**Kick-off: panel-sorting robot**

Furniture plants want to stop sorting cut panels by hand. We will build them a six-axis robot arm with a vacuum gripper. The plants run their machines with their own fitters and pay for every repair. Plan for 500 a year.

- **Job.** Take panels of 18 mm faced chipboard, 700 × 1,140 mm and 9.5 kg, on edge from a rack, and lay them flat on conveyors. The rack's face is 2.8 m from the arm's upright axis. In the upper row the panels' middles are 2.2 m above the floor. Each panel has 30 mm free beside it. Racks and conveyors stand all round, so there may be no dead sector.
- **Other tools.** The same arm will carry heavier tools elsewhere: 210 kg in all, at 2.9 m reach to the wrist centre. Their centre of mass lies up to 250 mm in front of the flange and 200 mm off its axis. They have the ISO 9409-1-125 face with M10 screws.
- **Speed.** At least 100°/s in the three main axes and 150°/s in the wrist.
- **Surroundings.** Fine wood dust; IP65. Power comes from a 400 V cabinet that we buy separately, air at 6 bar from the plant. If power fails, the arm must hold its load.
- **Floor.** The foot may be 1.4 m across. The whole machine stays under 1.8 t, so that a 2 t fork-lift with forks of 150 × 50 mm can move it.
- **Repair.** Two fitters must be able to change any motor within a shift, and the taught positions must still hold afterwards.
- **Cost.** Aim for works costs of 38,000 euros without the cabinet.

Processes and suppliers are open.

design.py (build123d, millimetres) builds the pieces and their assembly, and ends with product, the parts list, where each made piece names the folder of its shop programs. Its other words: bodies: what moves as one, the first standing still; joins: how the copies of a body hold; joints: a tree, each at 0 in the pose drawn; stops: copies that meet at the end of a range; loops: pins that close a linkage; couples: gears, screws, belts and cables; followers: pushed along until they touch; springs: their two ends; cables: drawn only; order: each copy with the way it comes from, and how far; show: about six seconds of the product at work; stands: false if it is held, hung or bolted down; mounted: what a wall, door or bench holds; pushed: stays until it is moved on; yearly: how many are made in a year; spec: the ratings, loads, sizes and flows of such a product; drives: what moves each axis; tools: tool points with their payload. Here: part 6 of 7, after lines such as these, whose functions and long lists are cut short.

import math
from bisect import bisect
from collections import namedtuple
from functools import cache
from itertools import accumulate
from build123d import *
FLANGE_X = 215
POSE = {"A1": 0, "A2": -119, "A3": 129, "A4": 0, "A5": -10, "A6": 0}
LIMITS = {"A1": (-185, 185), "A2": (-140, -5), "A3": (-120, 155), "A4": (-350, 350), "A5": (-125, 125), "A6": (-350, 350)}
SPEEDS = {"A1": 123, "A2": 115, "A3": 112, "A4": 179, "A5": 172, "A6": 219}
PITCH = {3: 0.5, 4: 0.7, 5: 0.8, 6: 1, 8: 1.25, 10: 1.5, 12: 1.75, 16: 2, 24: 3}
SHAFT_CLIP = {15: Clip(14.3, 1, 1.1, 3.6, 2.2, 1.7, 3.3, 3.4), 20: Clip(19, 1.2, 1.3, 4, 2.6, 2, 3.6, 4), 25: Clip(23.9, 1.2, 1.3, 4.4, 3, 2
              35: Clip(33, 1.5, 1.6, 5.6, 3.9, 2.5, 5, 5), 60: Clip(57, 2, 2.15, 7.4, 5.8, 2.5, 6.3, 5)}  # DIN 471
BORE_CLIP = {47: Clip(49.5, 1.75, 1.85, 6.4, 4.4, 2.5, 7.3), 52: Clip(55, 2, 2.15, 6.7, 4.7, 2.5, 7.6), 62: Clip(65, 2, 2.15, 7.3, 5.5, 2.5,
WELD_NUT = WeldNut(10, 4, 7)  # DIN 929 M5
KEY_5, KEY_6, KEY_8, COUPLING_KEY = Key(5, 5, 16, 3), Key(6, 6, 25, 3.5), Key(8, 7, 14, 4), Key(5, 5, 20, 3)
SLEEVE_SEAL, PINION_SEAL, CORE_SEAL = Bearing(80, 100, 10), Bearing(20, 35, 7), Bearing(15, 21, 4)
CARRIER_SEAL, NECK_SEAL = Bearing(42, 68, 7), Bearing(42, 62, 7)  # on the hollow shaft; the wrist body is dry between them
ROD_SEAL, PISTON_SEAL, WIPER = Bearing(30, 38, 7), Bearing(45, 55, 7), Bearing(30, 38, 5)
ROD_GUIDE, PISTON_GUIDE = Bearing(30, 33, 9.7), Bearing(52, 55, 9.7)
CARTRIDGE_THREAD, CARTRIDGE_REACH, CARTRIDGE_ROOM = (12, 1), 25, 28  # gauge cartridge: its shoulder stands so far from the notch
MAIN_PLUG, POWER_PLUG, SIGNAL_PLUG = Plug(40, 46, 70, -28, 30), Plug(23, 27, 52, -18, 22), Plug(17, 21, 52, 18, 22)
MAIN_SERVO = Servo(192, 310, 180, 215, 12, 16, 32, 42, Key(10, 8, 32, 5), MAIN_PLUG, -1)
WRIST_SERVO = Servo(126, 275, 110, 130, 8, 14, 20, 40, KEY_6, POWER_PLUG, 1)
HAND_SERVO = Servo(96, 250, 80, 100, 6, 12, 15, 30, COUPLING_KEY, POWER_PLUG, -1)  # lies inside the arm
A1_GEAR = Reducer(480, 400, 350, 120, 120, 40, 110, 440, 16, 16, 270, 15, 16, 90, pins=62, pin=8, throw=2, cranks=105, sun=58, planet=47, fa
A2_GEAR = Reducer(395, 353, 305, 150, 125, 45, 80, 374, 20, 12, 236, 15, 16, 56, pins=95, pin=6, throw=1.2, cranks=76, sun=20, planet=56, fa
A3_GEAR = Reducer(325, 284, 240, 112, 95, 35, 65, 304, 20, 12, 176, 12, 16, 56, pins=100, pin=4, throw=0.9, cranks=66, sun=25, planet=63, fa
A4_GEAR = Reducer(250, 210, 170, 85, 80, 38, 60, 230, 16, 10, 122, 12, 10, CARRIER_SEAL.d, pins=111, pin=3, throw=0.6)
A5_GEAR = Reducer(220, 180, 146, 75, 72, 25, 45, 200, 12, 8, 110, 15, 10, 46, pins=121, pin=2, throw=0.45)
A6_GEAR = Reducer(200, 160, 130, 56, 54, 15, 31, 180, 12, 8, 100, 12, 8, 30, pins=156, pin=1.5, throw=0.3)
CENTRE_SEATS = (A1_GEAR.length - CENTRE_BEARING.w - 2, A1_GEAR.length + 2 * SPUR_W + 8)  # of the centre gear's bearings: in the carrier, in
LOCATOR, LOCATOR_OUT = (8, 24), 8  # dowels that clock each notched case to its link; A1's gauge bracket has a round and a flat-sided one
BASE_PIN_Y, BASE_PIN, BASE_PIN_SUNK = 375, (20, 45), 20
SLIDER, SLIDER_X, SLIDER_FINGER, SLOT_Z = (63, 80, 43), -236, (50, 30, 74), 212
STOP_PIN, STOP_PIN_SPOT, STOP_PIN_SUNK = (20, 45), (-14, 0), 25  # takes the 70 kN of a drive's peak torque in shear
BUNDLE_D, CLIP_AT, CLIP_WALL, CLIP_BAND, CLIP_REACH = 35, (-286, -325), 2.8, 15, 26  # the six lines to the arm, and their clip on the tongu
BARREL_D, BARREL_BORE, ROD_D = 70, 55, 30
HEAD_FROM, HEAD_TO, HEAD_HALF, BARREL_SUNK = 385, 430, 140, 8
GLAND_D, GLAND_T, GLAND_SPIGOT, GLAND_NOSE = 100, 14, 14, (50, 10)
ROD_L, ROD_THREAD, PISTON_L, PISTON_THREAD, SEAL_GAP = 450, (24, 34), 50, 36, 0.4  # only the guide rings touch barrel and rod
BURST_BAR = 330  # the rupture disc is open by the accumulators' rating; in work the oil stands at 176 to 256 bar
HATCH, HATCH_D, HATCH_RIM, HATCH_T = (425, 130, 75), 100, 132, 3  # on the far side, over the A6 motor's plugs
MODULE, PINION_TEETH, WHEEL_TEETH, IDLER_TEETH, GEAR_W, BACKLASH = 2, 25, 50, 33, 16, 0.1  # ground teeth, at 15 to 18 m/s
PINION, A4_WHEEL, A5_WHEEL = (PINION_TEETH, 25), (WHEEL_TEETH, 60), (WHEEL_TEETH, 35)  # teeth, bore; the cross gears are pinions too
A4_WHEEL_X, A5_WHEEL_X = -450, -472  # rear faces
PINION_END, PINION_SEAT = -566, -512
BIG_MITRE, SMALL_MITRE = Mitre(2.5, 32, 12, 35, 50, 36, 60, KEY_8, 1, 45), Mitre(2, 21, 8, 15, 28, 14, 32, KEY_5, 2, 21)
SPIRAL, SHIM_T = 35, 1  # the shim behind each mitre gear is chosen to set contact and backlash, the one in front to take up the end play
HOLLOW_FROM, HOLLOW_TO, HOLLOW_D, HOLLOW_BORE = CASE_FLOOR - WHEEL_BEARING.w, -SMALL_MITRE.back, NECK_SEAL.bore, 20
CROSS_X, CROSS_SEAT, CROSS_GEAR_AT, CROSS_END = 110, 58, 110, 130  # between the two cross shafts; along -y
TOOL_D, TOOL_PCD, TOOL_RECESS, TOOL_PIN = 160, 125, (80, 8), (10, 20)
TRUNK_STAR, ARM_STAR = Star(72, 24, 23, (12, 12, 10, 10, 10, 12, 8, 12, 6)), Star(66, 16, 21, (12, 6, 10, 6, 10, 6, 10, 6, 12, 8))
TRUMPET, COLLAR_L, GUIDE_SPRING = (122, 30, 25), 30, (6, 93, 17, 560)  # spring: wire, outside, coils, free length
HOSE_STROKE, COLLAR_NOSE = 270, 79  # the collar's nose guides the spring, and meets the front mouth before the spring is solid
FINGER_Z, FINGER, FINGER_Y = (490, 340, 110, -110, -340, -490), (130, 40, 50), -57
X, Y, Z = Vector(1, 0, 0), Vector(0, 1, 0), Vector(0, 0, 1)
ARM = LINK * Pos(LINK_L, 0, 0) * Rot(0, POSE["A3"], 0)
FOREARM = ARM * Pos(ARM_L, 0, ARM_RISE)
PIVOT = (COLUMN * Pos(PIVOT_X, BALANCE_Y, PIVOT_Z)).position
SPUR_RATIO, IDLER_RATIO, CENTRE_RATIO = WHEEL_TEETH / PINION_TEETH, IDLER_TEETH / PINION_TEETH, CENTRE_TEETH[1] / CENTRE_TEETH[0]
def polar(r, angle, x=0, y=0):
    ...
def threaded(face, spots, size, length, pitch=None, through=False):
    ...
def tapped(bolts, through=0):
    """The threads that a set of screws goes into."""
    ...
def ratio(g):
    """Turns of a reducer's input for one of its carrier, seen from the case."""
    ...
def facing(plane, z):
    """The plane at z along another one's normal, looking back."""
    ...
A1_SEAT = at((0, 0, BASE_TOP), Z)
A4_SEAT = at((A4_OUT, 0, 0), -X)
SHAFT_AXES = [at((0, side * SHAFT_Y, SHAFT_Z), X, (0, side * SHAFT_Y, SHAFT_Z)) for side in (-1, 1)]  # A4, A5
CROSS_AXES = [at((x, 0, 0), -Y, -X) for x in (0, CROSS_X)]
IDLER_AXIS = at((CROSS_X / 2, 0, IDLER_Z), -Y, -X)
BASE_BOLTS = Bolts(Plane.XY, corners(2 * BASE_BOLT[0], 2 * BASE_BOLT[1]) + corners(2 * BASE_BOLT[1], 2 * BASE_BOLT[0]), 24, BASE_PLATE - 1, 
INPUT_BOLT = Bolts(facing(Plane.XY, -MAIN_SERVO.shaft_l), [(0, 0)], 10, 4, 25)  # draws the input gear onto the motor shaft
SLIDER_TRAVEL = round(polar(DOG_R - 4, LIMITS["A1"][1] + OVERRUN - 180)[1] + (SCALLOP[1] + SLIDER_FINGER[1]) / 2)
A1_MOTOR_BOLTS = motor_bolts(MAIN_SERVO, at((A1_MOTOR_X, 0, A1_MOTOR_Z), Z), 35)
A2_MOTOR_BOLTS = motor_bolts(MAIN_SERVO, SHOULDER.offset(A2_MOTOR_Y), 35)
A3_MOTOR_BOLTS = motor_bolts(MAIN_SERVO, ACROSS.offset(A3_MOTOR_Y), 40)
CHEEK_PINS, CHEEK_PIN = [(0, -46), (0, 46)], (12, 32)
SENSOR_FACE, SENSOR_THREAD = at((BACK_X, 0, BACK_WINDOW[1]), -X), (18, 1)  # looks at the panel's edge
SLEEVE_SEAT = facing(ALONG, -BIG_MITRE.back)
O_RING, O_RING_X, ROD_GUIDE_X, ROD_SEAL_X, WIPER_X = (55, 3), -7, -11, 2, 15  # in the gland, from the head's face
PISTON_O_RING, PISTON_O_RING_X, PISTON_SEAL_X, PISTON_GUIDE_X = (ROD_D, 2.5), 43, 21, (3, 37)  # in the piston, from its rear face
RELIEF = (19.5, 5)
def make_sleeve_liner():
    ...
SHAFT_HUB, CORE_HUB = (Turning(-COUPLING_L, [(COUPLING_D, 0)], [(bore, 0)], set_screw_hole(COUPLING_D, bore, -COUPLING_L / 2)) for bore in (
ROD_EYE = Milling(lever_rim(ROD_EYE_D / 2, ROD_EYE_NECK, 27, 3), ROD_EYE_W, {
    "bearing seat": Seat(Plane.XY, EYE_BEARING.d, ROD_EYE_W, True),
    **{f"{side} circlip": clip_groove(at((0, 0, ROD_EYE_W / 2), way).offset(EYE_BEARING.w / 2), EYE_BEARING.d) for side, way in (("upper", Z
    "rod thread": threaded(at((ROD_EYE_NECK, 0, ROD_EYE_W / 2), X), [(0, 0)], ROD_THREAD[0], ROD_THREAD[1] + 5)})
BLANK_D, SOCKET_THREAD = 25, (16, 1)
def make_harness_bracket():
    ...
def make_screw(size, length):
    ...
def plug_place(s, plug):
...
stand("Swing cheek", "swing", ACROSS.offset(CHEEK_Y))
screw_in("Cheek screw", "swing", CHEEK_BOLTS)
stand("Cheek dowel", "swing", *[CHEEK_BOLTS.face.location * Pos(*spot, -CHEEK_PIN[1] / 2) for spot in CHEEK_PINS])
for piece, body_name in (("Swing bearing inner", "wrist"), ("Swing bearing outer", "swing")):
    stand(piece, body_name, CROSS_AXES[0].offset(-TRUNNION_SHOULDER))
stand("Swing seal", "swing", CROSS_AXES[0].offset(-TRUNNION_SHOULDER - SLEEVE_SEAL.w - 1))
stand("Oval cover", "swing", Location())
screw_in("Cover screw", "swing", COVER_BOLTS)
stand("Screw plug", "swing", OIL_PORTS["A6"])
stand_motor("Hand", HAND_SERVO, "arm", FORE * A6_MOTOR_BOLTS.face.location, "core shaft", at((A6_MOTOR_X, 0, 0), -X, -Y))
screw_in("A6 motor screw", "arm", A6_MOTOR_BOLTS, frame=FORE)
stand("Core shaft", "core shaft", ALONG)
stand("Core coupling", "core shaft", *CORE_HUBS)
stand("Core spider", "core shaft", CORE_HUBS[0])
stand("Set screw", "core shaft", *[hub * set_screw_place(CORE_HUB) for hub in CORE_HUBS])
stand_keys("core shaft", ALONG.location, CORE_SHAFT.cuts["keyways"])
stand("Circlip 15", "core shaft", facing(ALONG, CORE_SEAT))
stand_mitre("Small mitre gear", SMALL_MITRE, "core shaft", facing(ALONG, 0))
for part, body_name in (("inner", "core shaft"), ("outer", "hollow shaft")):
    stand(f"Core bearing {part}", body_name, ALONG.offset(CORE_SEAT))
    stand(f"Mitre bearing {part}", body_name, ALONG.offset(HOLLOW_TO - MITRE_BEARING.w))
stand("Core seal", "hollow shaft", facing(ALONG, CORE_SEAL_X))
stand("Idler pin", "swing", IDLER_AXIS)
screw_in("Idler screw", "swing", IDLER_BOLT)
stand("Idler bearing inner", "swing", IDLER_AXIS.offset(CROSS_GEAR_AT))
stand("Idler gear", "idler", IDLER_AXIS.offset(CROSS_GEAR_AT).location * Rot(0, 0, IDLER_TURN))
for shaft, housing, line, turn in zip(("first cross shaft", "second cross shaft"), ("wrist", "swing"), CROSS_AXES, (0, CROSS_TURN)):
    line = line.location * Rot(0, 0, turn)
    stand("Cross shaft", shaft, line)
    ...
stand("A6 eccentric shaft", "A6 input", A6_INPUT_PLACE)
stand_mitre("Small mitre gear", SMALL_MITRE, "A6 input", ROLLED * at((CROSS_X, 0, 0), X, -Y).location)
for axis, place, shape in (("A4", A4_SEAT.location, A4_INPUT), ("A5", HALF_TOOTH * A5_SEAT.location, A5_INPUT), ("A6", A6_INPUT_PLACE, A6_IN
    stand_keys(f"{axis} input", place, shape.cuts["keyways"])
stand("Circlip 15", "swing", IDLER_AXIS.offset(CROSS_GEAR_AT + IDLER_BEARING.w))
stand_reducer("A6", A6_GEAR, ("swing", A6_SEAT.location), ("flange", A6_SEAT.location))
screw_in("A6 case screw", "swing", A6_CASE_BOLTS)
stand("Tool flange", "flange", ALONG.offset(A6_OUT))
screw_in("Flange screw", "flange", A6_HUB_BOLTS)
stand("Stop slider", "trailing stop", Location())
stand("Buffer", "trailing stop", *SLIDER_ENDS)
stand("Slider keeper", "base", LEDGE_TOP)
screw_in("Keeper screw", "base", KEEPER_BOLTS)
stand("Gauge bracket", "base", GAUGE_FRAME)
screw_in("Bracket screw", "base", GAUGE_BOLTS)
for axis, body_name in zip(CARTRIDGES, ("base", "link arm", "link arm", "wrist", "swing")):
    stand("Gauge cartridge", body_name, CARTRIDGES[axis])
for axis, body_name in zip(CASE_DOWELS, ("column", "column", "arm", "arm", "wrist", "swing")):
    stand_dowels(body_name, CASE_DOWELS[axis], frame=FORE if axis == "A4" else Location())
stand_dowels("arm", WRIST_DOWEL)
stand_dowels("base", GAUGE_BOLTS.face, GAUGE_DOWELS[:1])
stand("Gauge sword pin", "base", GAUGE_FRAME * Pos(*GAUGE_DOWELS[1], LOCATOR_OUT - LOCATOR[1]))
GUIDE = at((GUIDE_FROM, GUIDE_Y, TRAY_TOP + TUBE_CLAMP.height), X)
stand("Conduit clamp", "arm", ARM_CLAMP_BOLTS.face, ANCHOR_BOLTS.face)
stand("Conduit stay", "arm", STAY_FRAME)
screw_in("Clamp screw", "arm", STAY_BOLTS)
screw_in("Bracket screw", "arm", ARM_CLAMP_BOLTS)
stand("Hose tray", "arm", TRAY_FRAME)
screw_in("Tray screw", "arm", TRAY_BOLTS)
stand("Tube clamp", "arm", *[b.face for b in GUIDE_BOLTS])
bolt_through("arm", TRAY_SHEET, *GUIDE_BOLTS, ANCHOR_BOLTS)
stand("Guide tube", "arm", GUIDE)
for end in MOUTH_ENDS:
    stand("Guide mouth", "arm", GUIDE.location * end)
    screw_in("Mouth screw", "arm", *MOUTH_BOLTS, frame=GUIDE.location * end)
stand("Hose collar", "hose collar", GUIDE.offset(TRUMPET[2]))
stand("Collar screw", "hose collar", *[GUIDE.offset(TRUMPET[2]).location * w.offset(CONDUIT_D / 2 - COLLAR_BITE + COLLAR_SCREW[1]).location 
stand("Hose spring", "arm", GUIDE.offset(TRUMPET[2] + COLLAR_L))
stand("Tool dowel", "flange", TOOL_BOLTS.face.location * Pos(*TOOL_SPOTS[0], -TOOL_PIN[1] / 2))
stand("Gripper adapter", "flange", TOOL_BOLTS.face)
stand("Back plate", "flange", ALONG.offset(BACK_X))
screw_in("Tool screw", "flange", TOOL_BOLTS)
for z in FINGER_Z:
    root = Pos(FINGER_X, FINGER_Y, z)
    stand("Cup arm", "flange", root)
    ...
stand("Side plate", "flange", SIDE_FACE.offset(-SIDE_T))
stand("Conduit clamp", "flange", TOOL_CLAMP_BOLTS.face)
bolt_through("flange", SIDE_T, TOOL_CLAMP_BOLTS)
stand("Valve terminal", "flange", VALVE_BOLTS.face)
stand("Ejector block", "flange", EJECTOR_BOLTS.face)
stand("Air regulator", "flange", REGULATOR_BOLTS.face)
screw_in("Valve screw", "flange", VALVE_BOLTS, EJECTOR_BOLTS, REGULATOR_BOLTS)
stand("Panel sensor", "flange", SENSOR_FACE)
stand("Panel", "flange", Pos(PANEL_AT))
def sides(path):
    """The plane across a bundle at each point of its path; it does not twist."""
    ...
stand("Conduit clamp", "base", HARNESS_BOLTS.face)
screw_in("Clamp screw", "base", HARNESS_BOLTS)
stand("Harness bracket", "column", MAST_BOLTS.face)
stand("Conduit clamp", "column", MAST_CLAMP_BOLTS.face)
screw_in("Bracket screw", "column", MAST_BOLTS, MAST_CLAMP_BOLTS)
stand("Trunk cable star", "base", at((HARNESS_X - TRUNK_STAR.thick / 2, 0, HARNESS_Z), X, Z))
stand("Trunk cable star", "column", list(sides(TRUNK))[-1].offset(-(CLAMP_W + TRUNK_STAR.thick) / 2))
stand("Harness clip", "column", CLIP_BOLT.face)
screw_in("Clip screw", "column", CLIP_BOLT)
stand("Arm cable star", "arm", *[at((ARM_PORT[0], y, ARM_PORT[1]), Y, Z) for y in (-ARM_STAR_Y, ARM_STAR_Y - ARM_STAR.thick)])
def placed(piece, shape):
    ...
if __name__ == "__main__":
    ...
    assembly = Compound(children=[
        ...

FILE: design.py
        *placed("Air regulator", make_air_regulator()),  # Air regulator
        *placed("Valve screw", make_screw(*SCREWS["Valve screw"])),  # Valve screw
        *placed("Panel sensor", make_panel_sensor()),  # Panel sensor
        *placed("Panel", make_panel()),  # Panel
        *placed("Sleeve liner", make_sleeve_liner()),  # Sleeve liner
        *placed("Harness bracket", make_harness_bracket()),  # Harness bracket
        *placed("Harness clip", make_harness_clip()),  # Harness clip
        *placed("Clip screw", make_screw(*SCREWS["Clip screw"])),  # Clip screw
        *placed("Trunk cable star", make_cable_star(TRUNK_STAR)),  # Trunk cable star
        *placed("Arm cable star", make_cable_star(ARM_STAR)),  # Arm cable star
    ])


# ================================================================ the pieces
ORANGE, BLACK, WHITE = "#f0560f paint", "#1c1d1f paint", "#eef1f3 paint"


def made(material, finish, *names, **more):
    return {name: {"folder": name.lower().replace(" ", "_"), "material": material, "finish": finish, **more} for name in names}


def bought(what, material, finish, grams=None, **more):
    return {"bought": what, "material": material, "finish": finish, **({"grams": round(grams, 1)} if grams else {}), **more}


def stud(d, pitch, start, end):
    return [{"male": True, "d": d, "pitch": pitch, "from": [0, 0, start], "to": [0, 0, end]}]


def threads(holes):
    return [{"male": False, "d": holes.thread, "pitch": holes.pitch, "from": list(holes.face.from_local_coords(spot)), "to": list(holes.face.from_local_coords((*spot, -holes.thread_depth)))} for spot in holes.spots]


def reducer_pieces(axis, g, newton_metres, kg, through=False):
    name, grams = f"cycloidal reducer, size {g.d}, {abs(ratio(g)) * (CENTRE_RATIO if g is A1_GEAR else 1):.4g} to 1, {newton_metres} N m, with main bearings, oil seals, mastering notch and dowel slot", 1000 * kg
    parts = {"reducer case": bought(name, "ductile iron", ORANGE, 0.3 * grams, **({"threads": threads(case_holes(g))} if g is A2_GEAR else {})),
             "reducer carrier": bought(name, "alloy steel", "grey steel", 0.42 * grams, **({} if through else {"threads": threads(carrier_threads(g))})),
             "front cycloid disc": bought(name, "bearing steel", "bright steel", 0.08 * grams), "rear cycloid disc": bought(name, "bearing steel", "bright steel", 0.08 * grams),
             "main bearing": bought(name, "bearing steel", "bright steel", 0.02 * grams)}
    if g.cranks:
        parts |= {"crankshaft": bought(name, "alloy steel", "bright steel", 0.02 * grams), "input gear": bought(name, "alloy steel", "bright steel")}
    else:
        parts |= {"eccentric shaft": bought(name, "alloy steel", "bright steel")}
    if g is A1_GEAR:
        parts |= {"centre gear": bought(name, "alloy steel", "bright steel", 4800), **bearing_pieces("centre bearing", name)}
    return {f"{axis} {part}": entry for part, entry in parts.items()}


def motor_pieces(kind, s, rating, kg):
    name, grams = f"AC servomotor, flange {s.side}, 400 V, {rating}, with 24 V spring brake, resolver, winding sensor and shaft seal", 1000 * kg
    sockets = [{"male": True, "d": plug.thread, "pitch": 1, "from": list(plug_place(s, plug).position), "to": list((plug_place(s, plug) * Pos(0, 0, 10)).position)} for plug in (s.plug, SIGNAL_PLUG)]
    return {f"{kind} motor housing": bought(name, "aluminium", "black paint", 0.24 * grams, threads=sockets), f"{kind} motor stator": bought(name, "electrical steel", "copper", 0.42 * grams),
            f"{kind} motor rotor": bought(name, "alloy steel", "bright steel", 0.2 * grams, **({"threads": threads(tapped(INPUT_BOLT))} if s is MAIN_SERVO else {})), f"{kind} motor brake": bought(name, "steel", "zinc steel", 0.12 * grams),
            f"{kind} motor resolver": bought(name, "electrical steel", "grey steel", 0.02 * grams)}


def bearing_pieces(piece, name):
    return {f"{piece} {part}": bought(name, "bearing steel", "bright steel") for part in ("inner", "outer")}


CUP = "flat suction plate 100 mm, aluminium with a supporting rim and a nitrile lip, side port M5, 400 N at 0.6 bar of vacuum"
GROUND_GEAR = f"stock spur gear, module {MODULE}, {GEAR_W} wide, case hardened, flanks ground to ISO 1328 grade 5"
LINE_SHAFT = "line shaft with two plug-in backlash-free jaw couplings, size 19, 21 N m, peak 42 N m, bores 20 with keyway, balanced to G 6.3 at 7000 rpm"
JAW_COUPLING = "plug-in backlash-free jaw coupling, size 19, 92 Shore A, 12 N m, peak 24 N m, takes 0.1 of offset, bores 15 with keyway, for 6000 rpm"
PIECES = {
    **made("mild steel S235", WHITE, "Pedestal foot", "Pedestal shell", "Pedestal top"),
    **made("ductile iron", "#303234 paint", "Base frame"),
    **made("ductile iron", ORANGE, "Rotating column", "Link arm"),
    **made("aluminium A356", ORANGE, "Arm", "Swing housing", "Oval cover"),  # the aluminium castings are heat treated to T6
    **made("aluminium A356", BLACK, "Wrist body", "Resolver box"),
    **made("aluminium 6061-T6", ORANGE, "Wrist gear case"),
    **made("structural steel S355", ORANGE, "Swing cheek"),
    **made("structural steel S355", "#55595a paint", "Left fork eye", "Right fork eye"),
    **made("mild steel S235", BLACK, "Connection box", "Connector plate", "Conduit bracket", "Conduit stay", "Gauge bracket", "Harness bracket"),
    **made("mild steel S235", "#55595a paint", "Cable shelf"),
    **made("aluminium 5052-H32", BLACK, "Hose tray", "Resolver lid"),
    **made("aluminium 5052-H32", ORANGE, "Elbow cover", "Hatch cover"),
    **made("steel C45", ORANGE, "Stop block"),
    **made("structural steel S355", BLACK, "Cylinder eye", "Cylinder barrel", "Cylinder head"),
    **made("steel C45", "blackened steel", "Rod eye", threads=threads(ROD_EYE.cuts["rod thread"])),
    **made("hardened shaft steel", "chrome", "Piston rod", threads=stud(24, 3, 0, ROD_THREAD[1] - RELIEF[1]) + stud(24, 3, ROD_L - ROD_THREAD[1] + RELIEF[1], ROD_L)),
    **made("cast iron", "grey steel", "Piston", threads=threads(threaded(Plane.XY.offset(PISTON_THREAD), [(0, 0)], 24, PISTON_THREAD))),
    **made("ductile iron", BLACK, "Rod gland"),
    **made("alloy steel 42CrMo4", "blackened steel", "Pivot pin", "Pivot cap", "Rod pin", "Hollow shaft", "Core shaft", "Cross shaft", "A4 pinion shaft", "A5 pinion shaft", "Idler pin"),
    **made("alloy steel 42CrMo4", "nickel", "Tool flange"),
    **made("bearing steel 100Cr6", "bright steel", "Seal sleeve"),
    **made("steel C45", "blackened steel", "Cross spacer", "Short eye spacer", "Long eye spacer", "Cable sleeve", "Stop dog", "Stop slider"),
    **made("structural steel S355", "blackened steel", "Slider keeper"),
    **made("aluminium 6061-T6", "aluminium", "Gripper adapter", "Back plate", "Cup arm", "Cup blade"),
    **made("aluminium 5052-H32", "aluminium", "Side plate"),
    **made("aluminium 6063-T6", "#3c3f3c paint", "Guide tube"),
    **made("acetal (POM)", "black plastic", "Guide mouth", "Hose collar", "Sleeve liner"),
    **made("spring steel", "zinc steel", "Hose spring"),
    **made("FR4", "green plastic", "Resolver board"),
    **made("foam", "black rubber", "Lid gasket"),  # closed-cell EPDM
    **made("rubber EPDM", "black rubber", "Hatch gasket"),
    **reducer_pieces("A1", A1_GEAR, 4900, 105), **reducer_pieces("A2", A2_GEAR, 7000, 95, True), **reducer_pieces("A3", A3_GEAR, 4900, 48),
    **reducer_pieces("A4", A4_GEAR, 1300, 20, True), **reducer_pieces("A5", A5_GEAR, 1300, 14), **reducer_pieces("A6", A6_GEAR, 800, 9),
    **motor_pieces("Main", MAIN_SERVO, "6.6 kW, 32 N m at 2000 rpm, peak 80 N m, up to 5500 rpm", 27),
    **motor_pieces("Wrist", WRIST_SERVO, "3 kW, 10 N m at 3000 rpm, peak 28 N m, up to 7000 rpm", 11),
    **motor_pieces("Hand", HAND_SERVO, "2.5 kW, 7 N m at 3500 rpm, peak 18 N m, up to 6000 rpm", 7),
    **bearing_pieces("Pinion bearing", "BEARING 6204"), **bearing_pieces("Cross bearing", "BEARING 6205"), **bearing_pieces("Core bearing", "BEARING 6802"),
    **bearing_pieces("Hollow shaft bearing", "deep groove ball bearing 6007, 35 x 62 x 14"), **bearing_pieces("Swing bearing", "deep groove ball bearing 61914, 70 x 100 x 16"),
    **bearing_pieces("Eye bearing", "needle roller bearing NA6908, 40 x 62 x 40, sealed"), **bearing_pieces("Wheel bearing", "deep groove ball bearing 61807, 35 x 47 x 7"),
    **bearing_pieces("Mitre bearing", "BEARING 6902"), **bearing_pieces("Centre bearing", "deep groove ball bearing 61820-2RS1, 100 x 125 x 13, sealed on both sides and greased for life"),
    **{piece: bought(f"{GROUND_GEAR}, {teeth} teeth, bore {bore} with keyway", "case-hardening steel 16MnCr5", "bright steel")
       for piece, (teeth, bore) in (("A4 pinion", PINION), ("A5 pinion", PINION), ("Cross gear", PINION), ("A4 wheel", A4_WHEEL), ("A5 wheel", A5_WHEEL))},
    **{piece: bought(f"{GROUND_GEAR}, {IDLER_TEETH} teeth, as an idler on its ball bearing 3202", material, "bright steel") for piece, material in (("Idler gear", "case-hardening steel 16MnCr5"), ("Idler bearing inner", "bearing steel"))},
    "Drive shaft": bought(LINE_SHAFT, "aluminium", "aluminium"), "Shaft coupling": bought(LINE_SHAFT, "aluminium", "aluminium", threads=threads(SHAFT_HUB.cuts["set screw"])), "Coupling spider": bought(LINE_SHAFT, "TPU", "#b3261e plastic"),
    "Core coupling": bought(JAW_COUPLING, "steel", "blackened steel", threads=threads(CORE_HUB.cuts["set screw"])), "Core spider": bought(JAW_COUPLING, "TPU", "#d9b21f plastic"),
    "Gauge cartridge": bought("gauge cartridge M12 x 1 for mastering, with pin and cap", "stainless steel", "stainless steel", threads=stud(*CARTRIDGE_THREAD, 0, -18)),
    **{piece: {"bought": f"ISO4762 M{size}x{length}"} for piece, (size, length) in SCREWS.items()},
    "Base bolt": {"bought": f"ISO4017 M24x{BASE_BOLTS.length}"}, "Set screw": {"bought": "ISO4026 M6x6"}, "Collar screw": {"bought": "ISO4026 M5x12"}, "Thread plug": {"bought": "ISO4026 M10x10"},
    "Earth nut": {"bought": "ISO4032 M8"}, "Clamp nut": {"bought": "ISO7040 M8"},
    "Plate nut": bought("hexagon weld nut DIN 929 M5, unplated", "mild steel S235", "grey steel", threads=threads(threaded(facing(Plane.XY, 0), [(0, 0)], 5, WELD_NUT.high))),
    "Panel nut": bought("thin panel nut M16x1, hexagon 19, 2.5 thick, brass", "brass", "nickel", threads=threads(threaded(facing(Plane.XY, 0), [(0, 0)], SOCKET_THREAD[0], 2.5, SOCKET_THREAD[1]))),
    **{piece: bought(f"flat-sided dowel pin {d} x {length}, shank r6, head g6, hardened and ground", "steel", "bright steel") for piece, (d, length) in (("Sword pin", BASE_PIN), ("Gauge sword pin", LOCATOR))},
    **{piece: {"bought": f"ISO2338 {d}x{length}"} for piece, (d, length) in (("Base pin", BASE_PIN), ("Tool dowel", TOOL_PIN))},
    **{piece: bought(f"hardened dowel pin ISO 8734 {d} m6 x {length}", "steel", "bright steel") for piece, (d, length) in (("Cheek dowel", CHEEK_PIN), ("Stop dowel", STOP_PIN), ("Locating dowel", LOCATOR))},
    **{piece: bought(f"parallel key DIN6885 A {k.w} x {k.h} x {k.l}, steel C45", "steel C45", "bright steel") for piece, k in (("Key 5", KEY_5), ("Key 6", KEY_6), ("Key 8", KEY_8), ("Coupling key", COUPLING_KEY))},
    **{f"Circlip {d}": bought(f"shaft circlip DIN 471 {d} x {t}, groove {groove} x {slot}", "spring steel", "blackened spring steel", flexible=True) for d, (groove, t, slot, *_) in SHAFT_CLIP.items()},
    **{f"Bore circlip {d}": bought(f"bore circlip DIN 472 {d} x {t}, groove {groove} x {slot}", "spring steel", "blackened spring steel", flexible=True) for d, (groove, t, slot, *_) in BORE_CLIP.items()},
    **{piece: bought(f"rotary shaft seal {s.bore} x {s.d} x {s.w}, type AS with dust lip, fkm", "rubber FKM", "black rubber")
       for piece, s in (("Sleeve seal", SLEEVE_SEAL), ("Swing seal", SLEEVE_SEAL), ("Pinion seal", PINION_SEAL), ("Carrier seal", CARRIER_SEAL), ("Neck seal", NECK_SEAL), ("Core seal", CORE_SEAL))},
    **{piece: bought(f"hydraulic U-cup seal {s.bore} x {s.d} x {s.w}, polyurethane", "rubber", "blue rubber") for piece, s in (("Rod seal", ROD_SEAL), ("Piston seal", PISTON_SEAL))},
    **{piece: {"bought": f"ORING {bore}x{cord}"} for piece, (bore, cord) in (("Gland O-ring", O_RING), ("Piston O-ring", PISTON_O_RING))},
    "Rod wiper": bought(f"rod wiper {WIPER.bore} x {WIPER.d} x {WIPER.w}, polyurethane", "rubber", "blue rubber"),
    **{piece: bought(f"split guide ring {s.bore} x {s.d} x {s.w}, bronze-filled PTFE", "PTFE", "#6b5236 plastic", flexible=True) for piece, s in (("Rod guide ring", ROD_GUIDE), ("Piston guide ring", PISTON_GUIDE))},
    **{f"{size} mitre {part}": bought(f"spiral mitre gear, module {m.module}, {m.teeth} teeth, {SPIRAL} degrees {hand} hand, bore {m.bore} with {'two keyways' if m.keys > 1 else 'keyway'}, case hardened, flanks ground to ISO 17485 grade 5, for 25 m/s",
                                      "case-hardening steel 16MnCr5", "bright steel") for size, m in (("Large", BIG_MITRE), ("Small", SMALL_MITRE)) for part, hand in (("gear", "right"), ("mate", "left"))},
    **{f"Shim {m.bore}": bought(f"shim ring DIN 988 {m.bore} x {m.shim} x {SHIM_T}", "steel", "bright steel") for m in (BIG_MITRE, SMALL_MITRE)},
    "Screw plug": bought("magnetic screw plug DIN 908 M16 x 1.5 with seal", "steel", "zinc steel", threads=stud(16, 1.5, 0, -12)),
    "Core plug": bought("screw plug DIN 908 M16 x 1.5, brass", "brass", "brass", threads=stud(16, 1.5, 0, -12)),
    "Drain plug": bought("magnetic taper plug DIN 906 M16 x 1.5", "steel", "zinc steel", threads=stud(16, 1.5, 0, -10)),
    **{piece: bought(f"{what} M{plug.thread}, keyed, IP67", "zinc", "nickel", grams, threads=threads(threaded(facing(Plane.XY, 0), [(0, 0)], plug.thread, 11, 1)))
       for piece, what, plug, grams in (("Main power plug", "motor plug, 6 poles, 630 V 70 A,", MAIN_PLUG, 380), ("Power plug", "motor plug, 8 poles, 630 V 30 A,", POWER_PLUG, 120), ("Resolver plug", "signal plug, 12 poles,", SIGNAL_PLUG, 60))},
    "Accumulator": bought("diaphragm accumulator 0.95 l, 330 bar, nitrogen at 160 bar, M18 x 1.5", "steel", BLACK, 4200, threads=stud(18, 1.5, 0, -12)),
    "Pressure gauge": bought("pressure gauge 50 mm, 400 bar, back entry M12 x 1.5", "stainless steel", "stainless steel", 140, threads=stud(12, 1.5, 0, -11)),
    "Charging valve": bought(f"charging valve M16 x 1.5, opened both ways by screwing on its hose, with a rupture disc that bursts between 300 and {BURST_BAR} bar", "steel", "zinc steel", threads=stud(16, 1.5, 0, -12)),
    "Bellows": bought("rod bellows 50 / 30 with cuffs, nitrile", "rubber NBR", "black rubber"),
    **{piece: bought(f"stepless ear hose clip {seat + 6} x 7", "stainless steel", "stainless steel", flexible=True) for piece, seat in (("Bellows clip", GLAND_NOSE[0]), ("Rod clip", ROD_D))},
    **{piece: bought(f"cable star {star.d - 2}, slit rubber grommet and strain relief for {len(star.lines)} lines", "rubber NBR", "black rubber") for piece, star in (("Trunk cable star", TRUNK_STAR), ("Arm cable star", ARM_STAR))},
    "Harness clip": bought(f"rubber-lined cable clamp DIN 3016, {BUNDLE_D} x {CLIP_BAND}, for M6", "steel", "black rubber", 28),
    "Buffer": bought("stop buffer 40 x 30, polyurethane on a steel plate, stud M8", "steel", "black rubber", 90, threads=stud(8, 1.25, 0, -20)),
    "Conduit clamp": bought("conduit clamp 70, hinged, polyamide", "PA6-GF30", "black plastic"), "Tube clamp": bought("tube clamp 100, hinged, polyamide", "PA6-GF30", "black plastic"),
    "Motor socket": bought("modular heavy-duty connector, size 24 B, 690 V 70 A", "aluminium", "aluminium", 320), "Motor plug hood": bought("modular heavy-duty connector, size 24 B, 690 V 70 A", "aluminium", "aluminium", 650),
    "Socket shell": bought("back shell for a size 24 B socket, with flange gasket and a six-hole cable gland, IP65", "aluminium", "aluminium", 480, threads=threads(SHELL_SCREWS)),
    "Data connector": bought("round panel connector with plug, M16 x 1, 12 poles, keyed, its lead potted in, IP67", "brass", "nickel", 110, threads=stud(*SOCKET_THREAD, 0, -12)),
    "Air coupling": bought("bulkhead air coupling with plug, M16 x 1, 10 bar", "brass", "nickel", 130, threads=stud(*SOCKET_THREAD, 0, -12)),
    "Blanking plug": bought("hole plug 25, polyethylene", "LDPE", "#dfe3e4 plastic"),
    "Cable gland": bought("brass cable gland M12 x 1.5, for 4 to 7 mm", "brass", "nickel", threads=stud(12, 1.5, 0, -7)),
    "Earth lug": bought("ring terminal M8, 16 mm2", "copper", "tin"),
    "Cup plate": bought(CUP, "aluminium", "aluminium", threads=[t for holes in CUP_HOLES.values() for t in threads(holes)]), "Suction cup": bought(CUP, "nitrile rubber", "black rubber"),
    "Elbow fitting": bought("push-in swivel elbow M5 for 6 mm tube", "brass", "nickel", 8, threads=stud(5, PITCH[5], 0, -4)),
    "Valve terminal": bought("valve terminal with field bus node, IO-Link master, sensor input and the main air valve, 24 V 8 W", "aluminium", "#8f9494 plastic", 900),
    "Air regulator": bought("filter regulator G1/4 with gauge, set to 5 bar", "aluminium", "aluminium", 450),
    "Ejector block": bought("terminal of 6 compact ejectors on one air supply and one IO-Link lead, each with its own suction valve, blow-off valve, check valve and vacuum switch, 24 V 12 W", "aluminium", "#6f7473 plastic", 800),
    "Panel sensor": bought("photoelectric sensor M18 x 1, 24 V 30 mA", "brass", "nickel", 60, threads=stud(*SENSOR_THREAD, 0, -40)),
    "Panel": bought("furniture panel, faced chipboard 18 mm", "MDF", "#cfa585 paint", 9500, prop=True),
}

def copies(*names):
    """Copies by name: a piece stands for all of its copies, (piece, numbers...) for those."""
    out = []
    for name in names:
        piece, *numbers = (name, *range(1, len(PLACES[name]) + 1)) if isinstance(name, str) else name
        out += [f"{piece}-{k}" for k in numbers]
    return out


def on_body(body_name, *pieces):
    return [(piece, *[k for k in range(1, len(PLACES[piece]) + 1) if f"{piece}-{k}" in BODIES[body_name]]) for piece in pieces]


def joined(how, first, *others):
    return [[other, first, how] for other in copies(*others)]


# Screws are class 10.9 and, like the piston rod's two threads, set with thread locker. Liquid gasket seals the bolted faces of the gear rooms and of the
# resolver box. Neither is drawn, nor is the oil
JOINS = [
    *joined("weld", "Pedestal foot-1", "Pedestal shell"), *joined("weld", "Pedestal top-1", "Pedestal shell"), ["Pedestal shell-1", "Pedestal shell-2", "weld"],  # MAG fillets and two butt seams
    *joined("weld", "Cylinder barrel-1", "Cylinder eye", "Cylinder head"),  # MAG all round: a single-bevel butt weld through the whole wall at the eye, a fillet of 8 at the head
    *joined("weld", "Connector plate-1", "Plate nut"),  # projection welds
    *joined("press", "Pedestal top-1", "Base pin", "Sword pin"), *joined("press", "Base frame-1", "Sleeve seal", "Gauge sword pin"), *joined("snap", "Connector plate-1", "Blanking plug"),
    *joined("press", "Rotating column-1", "Cable sleeve", "Pivot pin"),  # both are chilled and shrunk in
    *joined("press", "Rotating column-1", ("Stop dowel", 1, 2)), *joined("press", "Arm-1", ("Stop dowel", 3, 4)),
    ["Trunk cable star-1", "Conduit clamp-7", "clamp"], ["Trunk cable star-2", "Conduit clamp-8", "clamp"], ["Sleeve liner-1", "Cable sleeve-1", "press"], *joined("press", "Arm-1", "Arm cable star"),
    *[[dowel, f"{link}-1", "press"] for dowel, link in zip(copies("Locating dowel"), ("Rotating column", "Rotating column", "Arm", "Wrist gear case", "Wrist body", "Swing housing", "Arm", "Base frame"))],
    ["Wheel bearing inner-1", "Hollow shaft-1", "press"],
    ["Bellows-1", "Rod gland-1", "press"], ["Bellows clip-1", "Bellows-1", "clamp"],  # the rod clip clamps the small cuff in the same way, but on another body
    *joined("press", "Wrist gear case-1", "Pinion seal"), *joined("press", "Wrist body-1", "Swing bearing inner", "Seal sleeve", "Neck seal"),
    ["Carrier seal-1", "A4 reducer carrier-1", "press"], ["Core seal-1", "Hollow shaft-1", "press"], ["Centre bearing inner-1", "A1 centre gear-1", "press"],
    *joined("press", "Swing housing-1", "Swing seal", "Cheek dowel"), *joined("press", "Tool flange-1", "Tool dowel"),
    ["Bore circlip 52-1", "Wrist body-1", "snap"], ["Bore circlip 52-2", "Swing housing-1", "snap"],
    *joined("clamp", "Guide tube-1", "Tube clamp"),
    *[[lip, plate, "press"] for lip, plate in zip(copies("Suction cup"), copies("Cup plate"))],  # the lip is stretched over the rim
]


# ================================================================ motion
def point(body_name, spot):
    return [round(v, 3) for v in (FRAMES[body_name] * Pos(Vector(spot))).position]


def way(body_name, direction):
    frame = FRAMES[body_name]
    return [round(v, 6) for v in (frame * Pos(Vector(direction))).position - frame.position]


def hinge(name, on, moves, spot, axis):
    joint = {"name": name, "type": "hinge", "on": on, "moves": moves, "at": point(moves, spot), "axis": way(moves, axis)}
    return joint | ({"range": [limit - POSE[name] for limit in LIMITS[name]]} if name in LIMITS else {})


def geared(follows, drive, ratio, follower, driver, **more):
    return {"follows": follows, "drive": drive, "ratio": ratio, "between": [follower, driver], **more}


ORIGIN = (0, 0, 0)
# The ranges are the bare robot's: A1 ends on its trailing stop, and A2, A3 and A5 on buffers. Within the gripper's limits
# the hose's span grows by 55 at most, and the rest of the collar's stroke is left for the way round the wrist.
JOINTS = [
    hinge("A1", "base", "column", A1_SEAT.offset(A1_GEAR.length / 2).origin, Z), hinge("A2", "column", "link arm", ORIGIN, Y), hinge("A3", "link arm", "arm", ORIGIN, Y),
    hinge("A4", "arm", "wrist", A4_SEAT.origin, X), hinge("A5", "wrist", "swing", ORIGIN, Y), hinge("A6", "swing", "flange", (FLANGE_X, 0, 0), X),
    hinge("cylinder", "column", "cylinder", ORIGIN, Y),
    {"name": "rod", "type": "slide", "on": "cylinder", "moves": "rod", "at": point("cylinder", (HEAD_TO, 0, 0)), "axis": way("cylinder", X)},
    {"name": "trailing stop", "type": "slide", "on": "base", "moves": "trailing stop", "at": point("trailing stop", (0, 0, SLIDER[2] / 2)), "axis": way("base", Y), "range": [-SLIDER_TRAVEL, SLIDER_TRAVEL]},
    {"name": "hose collar", "type": "slide", "on": "arm", "moves": "hose collar", "at": point("arm", GUIDE.offset(TRUMPET[2] + COLLAR_L / 2).origin), "axis": way("arm", X), "range": [0, HOSE_STROKE]},
    hinge("A1 centre gear", "column", "A1 centre gear", A1_SEAT.offset(CENTRE_SEATS[1]).origin, Z), hinge("idler", "swing", "idler", IDLER_AXIS.offset(CROSS_GEAR_AT + GEAR_W / 2).origin, Y),
    hinge("A1 rotor", "column", "A1 rotor", A1_MOTOR_BOLTS.face.origin, Z), hinge("A2 rotor", "column", "A2 rotor", A2_MOTOR_BOLTS.face.origin, Y), hinge("A3 rotor", "arm", "A3 rotor", A3_MOTOR_BOLTS.face.origin, Y),
    hinge("A4 input", "arm", "A4 input", (A4_WHEEL_X, 0, 0), X), hinge("A4 shaft", "arm", "A4 shaft", SHAFT_AXES[0].offset(PINION_SEAT).origin, X),
    hinge("A5 input", "wrist", "A5 input", (0, BIG_MITRE.back, 0), Y), hinge("hollow shaft", "wrist", "hollow shaft", SLEEVE_SEAT.origin, X), hinge("A5 shaft", "arm", "A5 shaft", SHAFT_AXES[1].offset(PINION_SEAT).origin, X),
    hinge("A6 input", "swing", "A6 input", (CROSS_X + SMALL_MITRE.back, 0, 0), X), hinge("second cross shaft", "swing", "second cross shaft", CROSS_AXES[1].offset(CROSS_SEAT).origin, Y),
    hinge("first cross shaft", "wrist", "first cross shaft", CROSS_AXES[0].offset(CROSS_SEAT).origin, Y), hinge("core shaft", "arm", "core shaft", (HOLLOW_TO, 0, 0), X),
]
COUPLES = [
    geared("A1 centre gear", "A1", -ratio(A1_GEAR), "A1 centre gear-1", "A1 crankshaft-1", unit=True),
    geared("A1 rotor", "A1 centre gear", -CENTRE_RATIO, "A1 input gear-1", "A1 centre gear-1", unit=True),
    geared("A2 rotor", "A2", ratio(A2_GEAR), "A2 input gear-1", "A2 crankshaft-1", unit=True),
    geared("A3 rotor", "A3", -ratio(A3_GEAR), "A3 input gear-1", "A3 crankshaft-1", unit=True),
    geared("A4 input", "A4", ratio(A4_GEAR), "A4 eccentric shaft-1", "A4 front cycloid disc-1", unit=True),
    geared("A4 shaft", "A4 input", -SPUR_RATIO, "A4 pinion-1", "A4 wheel-1"),
    geared("A5 input", "A5", ratio(A5_GEAR), "A5 eccentric shaft-1", "A5 front cycloid disc-1", unit=True),
    geared("hollow shaft", "A5 input", 1, "Large mitre gear-1", "Large mitre mate-1"),
    geared("A5 shaft", "hollow shaft", -SPUR_RATIO, "A5 pinion-1", "A5 wheel-1"),
    geared("A6 input", "A6", ratio(A6_GEAR), "A6 eccentric shaft-1", "A6 front cycloid disc-1", unit=True),
    geared("second cross shaft", "A6 input", 1, "Small mitre mate-2", "Small mitre gear-2"),
    geared("idler", "second cross shaft", -1 / IDLER_RATIO, "Idler gear-1", "Cross gear-2"),
    geared("first cross shaft", "idler", -IDLER_RATIO, "Cross gear-1", "Idler gear-1"),
    geared("core shaft", "first cross shaft", -1, "Small mitre gear-1", "Small mitre mate-1"),
]
# Stretched out with full payload A2 sees 11,800 N m, of which the counterbalance takes 8,200; the drive is never left with more than 5,700.
# The A6 motor turns with A4 as well as with A5
DRIVES = [{"joint": axis, "by": [f"{kind} motor stator-{k}", f"{kind} motor rotor-{k}"], "rated": rated, "peak": peak, "speed": SPEEDS[axis], "brake": True, **({"with": also} if also else {})}
          for axis, kind, k, rated, peak, also in (("A1", "Main", 1, 4900, 12000, None), ("A2", "Main", 2, 7000, 17000, None), ("A3", "Main", 3, 4900, 12000, None),
                                                   ("A4", "Wrist", 1, 1300, 3000, None), ("A5", "Wrist", 2, 1300, 3000, "A4"), ("A6", "Hand", 1, 800, 1900, "A5"))]


# ================================================================ order of assembly
def put(body_name, direction, travel, *names):
    return {"put": [c for name in names for c in ([name] if name[0] == "@" else copies(name))], "from": way(body_name, direction), "travel": travel}


def thread_in(body_name, moves, *names):
    return {"put": copies(*names), "path": [way(body_name, move) for move in moves]}


def bench(name, first, *steps):
    return {"group": name, "steps": [{"put": copies(first)}, *steps]}


def reducer(axis):
    return [piece for piece, entry in PIECES.items() if entry.get("bought") == PIECES[f"{axis} reducer case"]["bought"] and not piece.endswith("gear")]


def motor(kind, k):
    return [(f"{kind} motor {part}", k) for part in ("housing", "stator", "rotor", "brake", "resolver")]


def bearing(piece, *numbers):
    return [(f"{piece} inner", *numbers), (f"{piece} outer", *numbers)]


def along_own(travel, *names, sign=1):
    """Puts copies in along the z of the first."""
    piece, number = copies(*names)[0].rsplit("-", 1)
    return {"put": copies(*names), "from": [round(sign * v, 6) for v in Plane(PLACES[piece][int(number) - 1]).z_dir], "travel": travel}


def power_plug(axis):
    return ("Main power plug", axis) if axis <= 3 else ("Power plug", axis - 3)


def plugs(*axes):
    return along_own(20, *map(power_plug, axes), ("Resolver plug", *axes))


def main_motor_steps(k, body_name, direction, travel):
    """The input gear goes onto the motor on the bench."""
    return [{"group": f"A{k} motor", "steps": [{"put": copies(*motor("Main", k))}, put(body_name, -direction, 70, f"A{k} input gear"), along_own(130, ("Input gear screw", k))]},
            put(body_name, direction, travel, f"@A{k} motor"), put(body_name, direction, 380, f"A{k} motor screw"), plugs(k)]


def beside(piece, travel):
    """Screws round the wrist come in from the side, and then along their holes."""
    spots = [(FOREARM.inverse() * place).position for place in PLACES[piece]]
    return [thread_in("arm", [X * travel, Vector(0, p.Y, p.Z).normalized() * 150], (piece, k)) for k, p in enumerate(spots, 1)]


def through_hatch(piece, number, length):
    """A plug comes in by the middle of the hatch, goes back past its socket, and then onto it."""
    middle = (ARM.inverse() * PLACES[piece][number - 1] * Pos(0, 0, length / 2 + 13)).position
    to_hatch = Vector(HATCH) - Y * 35 - middle
    return thread_in("arm", [-X * 13, to_hatch - X * to_hatch.X, X * to_hatch.X, Y * 100], (piece, number))


def stop_steps(body_name, *numbers):
    return [put(body_name, -Y, 80, ("Stop dowel", *numbers))] + [step for k in numbers for step in (bench(f"stop {k}", ("Stop block", k), along_own(30, ("Buffer", k))), put(body_name, -Y, 80, f"@stop {k}"))] + [put(body_name, -Y, 80, *on_body(body_name, "Stop screw"))]


def mitre_parts(body_name, gear, m):
    """What goes onto a mitre gear's seat: the shim behind it, the keys, and then gear, front shim and circlip."""
    (shim, back, front), (key, *keys), wheel, (clip, *clips) = on_body(body_name, f"Shim {m.bore}", f"Key {m.key.w}", gear, f"Circlip {m.bore}")
    return (shim, back), [(key, k) for k in keys[-m.keys:]], [wheel, (shim, front), (clip, clips[-1])]


def mitre_steps(body_name, gear, m):
    shim, keys, rest = mitre_parts(body_name, gear, m)
    return [along_own(40, shim, sign=-1), *[along_own(20, key) for key in keys], *[along_own(40, part, sign=-1) for part in rest]]


def mitre_steps_in_wrist(body_name, gear, m):
    """The same inside the wrist body, through the opening for the A5 reducer."""
    shim, keys, rest = mitre_parts(body_name, gear, m)
    moves = [X * 32, Y * 160]
    return [thread_in("wrist", moves, shim), *[thread_in("wrist", [Y * 6 * side, *moves], key) for key, side in zip(keys, (1, -1))], *[thread_in("wrist", moves, part) for part in rest]]


def into_mesh(body_name, direction, travel, group, m, hand):
    """A group turns as its spiral mitre gear runs into the mate."""
    depth, middle = 4 * m.module, m.module * m.teeth - m.face * math.sqrt(0.5)
    return {"put": [group], "path": [way(body_name, direction * depth), way(body_name, direction * (travel - depth))],
            "lead": round(hand * math.pi * middle * math.sqrt(2) / math.tan(math.radians(SPIRAL))), "at": point(body_name, ORIGIN)}


def dowel_step(*numbers):
    return along_own(90, ("Locating dowel", *numbers))


def cross_shaft_steps(k):
    group = f"cross shaft {k}"
    return [bench(group, ("Cross shaft", k), *mitre_steps(("first cross shaft", "second cross shaft")[k - 1], "Small mitre mate", SMALL_MITRE),
                  put("wrist", -Y, 90, *bearing("Cross bearing", 2 * k - 1)), put("wrist", -Y, 90, *bearing("Cross bearing", 2 * k))),
            into_mesh("wrist", -Y, 160, f"@{group}", SMALL_MITRE, -1) if k == 1 else put("wrist", -Y, 160, f"@{group}"),
            put("wrist", -Y, 70, ("Bore circlip 52", k)), put("wrist", -Y, 70, ("Cross spacer", k)), thread_in("base", [Plane(PLACES["Key 8"][3 + k]).z_dir * 10, -Y * 60], ("Key 8", 4 + k))]


PEDESTAL_STEPS = [{"put": ["Pedestal foot-1"]}, put("base", Z, 60, ("Pedestal shell", 1)), put("base", -Y, 200, ("Pedestal shell", 2)), put("base", Z, 60, "Pedestal top"), put("base", Z, 60, "Base pin", "Sword pin")]
TURRET_STEPS = [
    bench("turret", "Rotating column", put("base", Z, 650, "Cable sleeve"), put("base", -Y, 150, "Pivot pin"), dowel_step(1), dowel_step(2),
          bench("centre gear", "A1 centre gear", put("base", Z, 30, *bearing("Centre bearing", 1))), put("base", -Z, 300, "@centre gear"),
          put("base", -Z, 300, *reducer("A1")), put("base", -Z, 120, "A1 case screw"), put("base", -Z, 80, "Stop dog"), put("base", -Z, 140, "Dog screw"),
          bench("base frame", "Base frame", put("base", Z, 40, "Sleeve seal"), along_own(30, "Drain plug"), dowel_step(8), along_own(90, "Gauge sword pin"), put("base", Z, 60, "Gauge bracket"), put("base", Z, 60, *on_body("base", "Bracket screw")),
                bench("slider", "Stop slider", along_own(30, ("Buffer", 7)), along_own(30, ("Buffer", 8))), put("base", Z, 60, "@slider"), put("base", Z, 40, "Slider keeper"), put("base", Z, 50, "Keeper screw")),
          put("base", -Z, 150, "@base frame"), put("base", -Z, 300, "A1 carrier screw"), along_own(40, ("Gauge cartridge", 1))),
    put("base", Z, 100, "@turret"), put("base", Z, 80, "Base bolt"), put("base", Z, 40, "Left fork eye", "Right fork eye"), put("base", Z, 60, "Fork eye screw"),
    put("base", Z, 650, "Sleeve liner"), put("base", Z, 40, ("Conduit clamp", 7), ("Earth lug", 3)), put("base", Z, 120, *on_body("base", "Clamp screw"), ("Earth screw", 2)), put("base", -X, 50, ("Trunk cable star", 1)),
    put("base", -X, 350, "Connection box"), put("base", Z, 40, "Box screw"),
    bench("connector plate", "Connector plate", along_own(20, ("Plate nut", 1, 2)), along_own(20, ("Plate nut", 3, 4)),
          put("base", -X, 40, "Blanking plug"), put("base", -X, 40, "Data connector", "Air coupling"), put("base", X, 50, "Panel nut"),
          put("base", -X, 30, ("Earth lug", 1)), put("base", -X, 30, ("Earth screw", 1)), put("base", X, 50, ("Earth lug", 2)), put("base", X, 50, "Earth nut"),
          put("base", -X, 40, "Motor socket", "Motor plug hood"), put("base", X, 50, "Socket shell"), put("base", -X, 140, "Socket screw")),
    put("base", -X, 100, "@connector plate"), along_own(30, ("Plate screw", 1, 2)), along_own(30, ("Plate screw", 3, 4)),
    along_own(40, ("Screw plug", 1)), along_own(60, ("Screw plug", 2, 3)), along_own(40, "Core plug"), along_own(40, "Cable shelf"), along_own(40, "Shelf screw"), *stop_steps("column", 1, 2), *main_motor_steps(1, "column", Z, 420),
    put("base", Z, 450, "Harness bracket"), put("base", Z, 450, ("Bracket screw", 9, 10)),
    put("base", -Y, 40, ("Conduit clamp", 8)), put("base", -Y, 120, ("Bracket screw", 11, 12)), put("base", Z, 50, ("Trunk cable star", 2)),
    put("base", Z, 40, "Resolver box"), put("base", Z, 110, "Resolver box screw"), along_own(30, ("Cable gland", 1, 2)), *[along_own(30, ("Cable gland", k)) for k in range(3, 8)],
    put("base", Z, 100, "Resolver board"), put("base", Z, 100, "Board screw"), put("base", Z, 30, "Lid gasket"), put("base", Z, 30, "Resolver lid"), put("base", Z, 30, "Lid screw")]
LINK_STEPS = [
    bench("link arm", "Link arm", along_own(180, ("Gauge cartridge", 2, 3)), put("base", Y, 60, *reducer("A2")), put("base", Y, 220, "A2 carrier screw")), put("base", -Y, 330, "@link arm"), put("base", Y, 220, "A2 case screw"),
    *main_motor_steps(2, "column", Y, 140)]
BALANCE_STEPS = [
    bench("counterbalance", "Cylinder eye", put("cylinder", X, 40, "Cylinder barrel"), put("cylinder", X, 40, "Cylinder head"), put("cylinder", -Y, 90, *bearing("Eye bearing", 1)),
          bench("piston", "Piston", put("rod", X, 30, "Piston O-ring"), put("rod", X, 60, "Piston rod"), put("rod", -X, 50, "Piston seal"), put("rod", -X, 30, ("Piston guide ring", 1)), put("rod", X, 30, ("Piston guide ring", 2))), put("cylinder", X, 420, "@piston"),
          bench("gland", "Rod gland", put("cylinder", -X, 40, "Rod seal"), put("cylinder", -X, 30, "Rod guide ring"), put("cylinder", X, 30, "Rod wiper"), put("cylinder", -X, 40, "Gland O-ring")), put("cylinder", X, 170, "@gland"), put("cylinder", X, 170, "Gland screw"),
          bench("bellows", "Bellows", put("cylinder", -X, 20, "Bellows clip"), put("cylinder", X, 20, "Rod clip")), put("cylinder", X, 140, "@bellows"),
          put("cylinder", X, 60, "Rod eye"), put("cylinder", -Y, 90, *bearing("Eye bearing", 2)),
          put("cylinder", Y, 30, ("Bore circlip 62", 1, 3)), put("cylinder", -Y, 30, ("Bore circlip 62", 2, 4)), put("cylinder", Y, 30, "Short eye spacer"), put("cylinder", -Y, 30, "Long eye spacer"),
          put("cylinder", -X, 30, "Accumulator"), along_own(30, "Pressure gauge"), along_own(30, "Charging valve"), along_own(30, ("Screw plug", 4))),
    put("base", -Y, 260, "@counterbalance") | {"turn": {"at": list(PIVOT), "axis": [0, 1, 0], "angle": 14}},
    put("base", -Y, 50, "Pivot cap"), put("base", -Y, 60, "Cap screw"), put("base", -Y, 220, "Rod pin"), put("base", -Y, 50, "Rod pin screw")]
ARM_STEPS = [
    bench("arm", "Arm", dowel_step(3), put("arm", -Y, 260, *reducer("A3")), put("arm", -Y, 120, "A3 case screw"), *stop_steps("arm", 3, 4), along_own(40, ("Screw plug", 5)),
          along_own(30, ("Thread plug", 1, 2, 3)), along_own(30, ("Thread plug", 4, 5, 6))),
    put("arm", Y, 120, "@arm"), put("arm", -Y, 180, "A3 carrier screw"), put("arm", -Y, 120, "Elbow cover"), put("arm", -Y, 120, "Elbow cover screw"),
    *main_motor_steps(3, "arm", Y, 240)]
SWING_BENCH = bench("swing", "Swing housing", put("swing", Y, 60, *bearing("Swing bearing", 1)), put("swing", Y, 60, "Swing seal"), put("swing", Y, 30, "Cheek dowel"), *cross_shaft_steps(2),
                    put("swing", -Y, 50, "Idler pin"), put("swing", -Y, 70, "Idler screw"),
                    {"group": "A6 reducer", "steps": [{"put": copies(*reducer("A6"))}, *mitre_steps("A6 input", "Small mitre gear", SMALL_MITRE)]},
                    into_mesh("swing", X, 90, "@A6 reducer", SMALL_MITRE, 1), dowel_step(6), put("swing", X, 60, "A6 case screw"),
                    bench("tool flange", "Tool flange", put("flange", X, 30, "Tool dowel")), put("swing", X, 30, "@tool flange"), put("swing", X, 50, "Flange screw"))
GEAR_CASE_BENCH = bench("gear case", "Wrist gear case", put("arm", X, 140, *bearing("Pinion bearing", 1, 3)), put("arm", X, 140, *bearing("Pinion bearing", 2, 4)), put("arm", X, 120, "Bore circlip 47"),
                        *[step for k, axis in enumerate(("A4", "A5"), 1) for step in (
                            bench(f"{axis} pinion", f"{axis} pinion shaft", along_own(20, ("Key 8", k)), put("arm", X, 30, f"{axis} pinion"), put("arm", X, 20, ("Circlip 25", k))), put("arm", X, 200, f"@{axis} pinion"))],
                        put("arm", -X, 80, "Circlip 20"), put("arm", -X, 80, "Pinion seal"), along_own(30, ("Screw plug", 6)), along_own(30, ("Screw plug", 7)), dowel_step(4))


def hub_steps(k, direction):
    """A coupling's hub goes onto its shaft, and the spider into its jaws."""
    return [put("arm", direction, 50, ("Shaft coupling", k)), along_own(20, ("Set screw", k)), put("arm", direction, 30, ("Coupling spider", k))]


WRIST_STEPS = [
    bench("wrist", "Wrist body", put("wrist", -Y, 50, "Seal sleeve"), *[along_own(30, (piece, k)) for piece, *numbers in on_body("wrist", "Screw plug", "Buffer", "Gauge cartridge") for k in numbers],
          put("wrist", -X, 320, *bearing("Hollow shaft bearing", 1)), put("wrist", -X, 320, *bearing("Hollow shaft bearing", 2)), put("wrist", -X, 300, ("Bore circlip 62", 5)), put("wrist", -X, 300, "Neck seal"),
          put("wrist", -X, 350, "Hollow shaft"), *mitre_steps_in_wrist("hollow shaft", "Large mitre gear", BIG_MITRE), thread_in("wrist", [X * 30, Y * 140], *bearing("Mitre bearing", 1)),
          put("wrist", -X, 500, "Core shaft"), put("wrist", -X, 50, "Core seal"), put("wrist", -X, 50, *bearing("Core bearing", 1)),
          *mitre_steps_in_wrist("core shaft", "Small mitre gear", SMALL_MITRE), put("wrist", -X, 40, ("Circlip 15", 1)),
          *cross_shaft_steps(1),
          {"group": "A5 reducer", "steps": [{"put": copies(*reducer("A5"))}, *mitre_steps("A5 input", "Large mitre mate", BIG_MITRE)]},
          into_mesh("wrist", Y, 100, "@A5 reducer", BIG_MITRE, -1), dowel_step(5), put("wrist", Y, 70, "A5 case screw"),
          SWING_BENCH, put("wrist", -Y, 300, "@swing"), put("wrist", Y, 40, "Swing cheek"), put("wrist", Y, 60, "A5 carrier screw", "Cheek screw", ("Gauge cartridge", 5)),
          put("wrist", -Y, 50, "Cross gear"), put("wrist", -Y, 50, "Idler gear", "Idler bearing inner"), put("wrist", -Y, 30, ("Circlip 25", 3, 4), *on_body("swing", "Circlip 15")),
          put("wrist", -Y, 30, "Oval cover"), put("wrist", -Y, 50, "Cover screw", *on_body("swing", "Screw plug")),
          {"group": "A4 reducer", "steps": [{"put": copies(*reducer("A4"))}, put("wrist", X, 30, "Carrier seal")]},
          put("wrist", -X, 200, "@A4 reducer"), put("wrist", -X, 190, "A4 carrier screw"), along_own(10, *on_body("A4 input", "Key 8")), put("wrist", -X, 90, "A4 wheel"), put("wrist", -X, 70, "Circlip 60"),
          along_own(20, ("Key 8", 3)), put("wrist", -X, 70, "A5 wheel"), put("wrist", -X, 50, ("Circlip 35", 1)),
          put("wrist", -X, 40, *bearing("Wheel bearing", 1)), along_own(20, "Coupling key"), put("wrist", -X, 50, ("Core coupling", 1)), along_own(20, ("Set screw", 5)), put("wrist", -X, 30, "Core spider"),
          GEAR_CASE_BENCH, put("wrist", -X, 180, "@gear case"), *beside("A4 case screw", 60),
          *[step for k in (1, 2) for step in (along_own(20, ("Key 6", k)), *hub_steps(2 * k, -X))],
          {"group": "A6 motor", "steps": [{"put": copies(*motor("Hand", 1))}, put("arm", X, 50, ("Core coupling", 2)), along_own(20, ("Set screw", 6))]},
          put("arm", -X, 100, "@A6 motor"), put("wrist", -X, 300, "A6 motor screw")),
    dowel_step(7), put("arm", X, 350, "@wrist"), *beside("Wrist screw", 175), put("arm", -X, 850, "Drive shaft"),  # a hand through the hatch leads the shafts into their spiders
    *[step for k in (1, 2) for step in ({"group": f"A{3 + k} motor", "steps": [{"put": copies(*motor("Wrist", k))}, *hub_steps(2 * k - 1, X)]},
                                        put("arm", -X, 80, f"@A{3 + k} motor"), put("arm", -X, 330, ("Wrist motor screw", *range(4 * k - 3, 4 * k + 1))))], plugs(4, 5),
    *[through_hatch(*copy, plug.length) for copy, plug in ((power_plug(6), POWER_PLUG), (("Resolver plug", 6), SIGNAL_PLUG))],
    put("arm", Y, 30, "Hatch gasket"), put("arm", Y, 30, "Hatch cover"), put("arm", Y, 30, "Hatch screw")]

DRESS_STEPS = [
    put("base", Z, 40, "Harness clip"), put("base", Z, 60, "Clip screw"),
    put("arm", -Y, 40, ("Arm cable star", 1)), put("arm", Y, 40, ("Arm cable star", 2)),
    put("base", -Y, 400, "Conduit bracket"), put("base", -Y, 40, ("Bracket screw", 1, 2)), put("base", Z, 20, ("Conduit clamp", 1)), put("base", Z, 25, ("Bracket screw", 3, 4)),
    put("base", -Y, 40, ("Conduit clamp", 2, 3), "Conduit stay"), put("base", -Y, 120, *on_body("link arm", "Clamp screw"), *on_body("arm", "Clamp screw")),
    along_own(30, ("Conduit clamp", 4)), along_own(40, *on_body("arm", "Bracket screw")),
    bench("tray", "Hose tray", put("arm", Z, 40, "Tube clamp", ("Conduit clamp", 5)), put("arm", Z, 150, *on_body("arm", "Clamp bolt")), put("arm", -Z, 20, *on_body("arm", "Clamp nut"))),
    put("arm", Z, 80, "@tray"), put("arm", Z, 40, "Tray screw"), put("arm", X, 560, "Guide tube"),
    bench("collar", "Hose collar", *[along_own(20, ("Collar screw", k)) for k in (1, 2, 3)]),
    put("arm", -X, 60, ("Guide mouth", 1)), put("arm", X, 540, "@collar"), put("arm", X, 520, "Hose spring"), put("arm", X, 60, ("Guide mouth", 2)),
    *[along_own(20, ("Mouth screw", k)) for k in range(1, 5)]]
GRIPPER_STEPS = [
    put("flange", X, 30, "Gripper adapter"), put("flange", X, 30, "Back plate"), put("flange", X, 100, "Tool screw"),
    put("flange", X, 30, "Cup arm"), put("flange", -X, 35, "Cup arm screw"), put("flange", -Y, 80, "Side plate"), put("flange", -Y, 80, "Side screw"),
    *[step for k in range(1, len(FINGER_Z) + 1) for step in (
        {"group": f"blade {k}", "steps": [{"put": copies(("Cup plate", k), ("Suction cup", k))}, along_own(20, ("Elbow fitting", k)), put("flange", -Y, 20, ("Cup blade", k)), along_own(20, ("Cup screw", 2 * k - 1, 2 * k))]},
        put("flange", Y, 30, f"@blade {k}"))], put("flange", Y, 40, "Blade screw"),
    along_own(50, "Panel sensor"), put("flange", -Y, 80, ("Conduit clamp", 6), "Valve terminal", "Ejector block", "Air regulator"),
    put("flange", -Y, 120, *on_body("flange", "Clamp bolt"), "Valve screw"), put("flange", Y, 15, *on_body("flange", "Clamp nut")), put("flange", Y, 100, "Panel")]


# ================================================================ cables and hoses
def via(body_name, spot, direction):
    return [body_name, point(body_name, spot), way(body_name, Vector(direction).normalized())]


def into(body_name, piece, number, length, sign=-1):
    """The end of a cable in a plug or gland; with sign 1 it starts there."""
    mouth = Plane(PLACES[piece][number - 1]).offset(length)
    return [body_name, [round(v, 3) for v in mouth.origin], [round(sign * v, 6) for v in mouth.z_dir]]


def strand(path, k, count, radius):
    """One of count cables that run side by side along a path; a point may have a radius of its own."""
    return [via(body_name, side.from_local_coords(polar(*own or [radius], 360 * k / count)), side.z_dir) for (body_name, _, _, *own), side in zip(path, sides(path))]
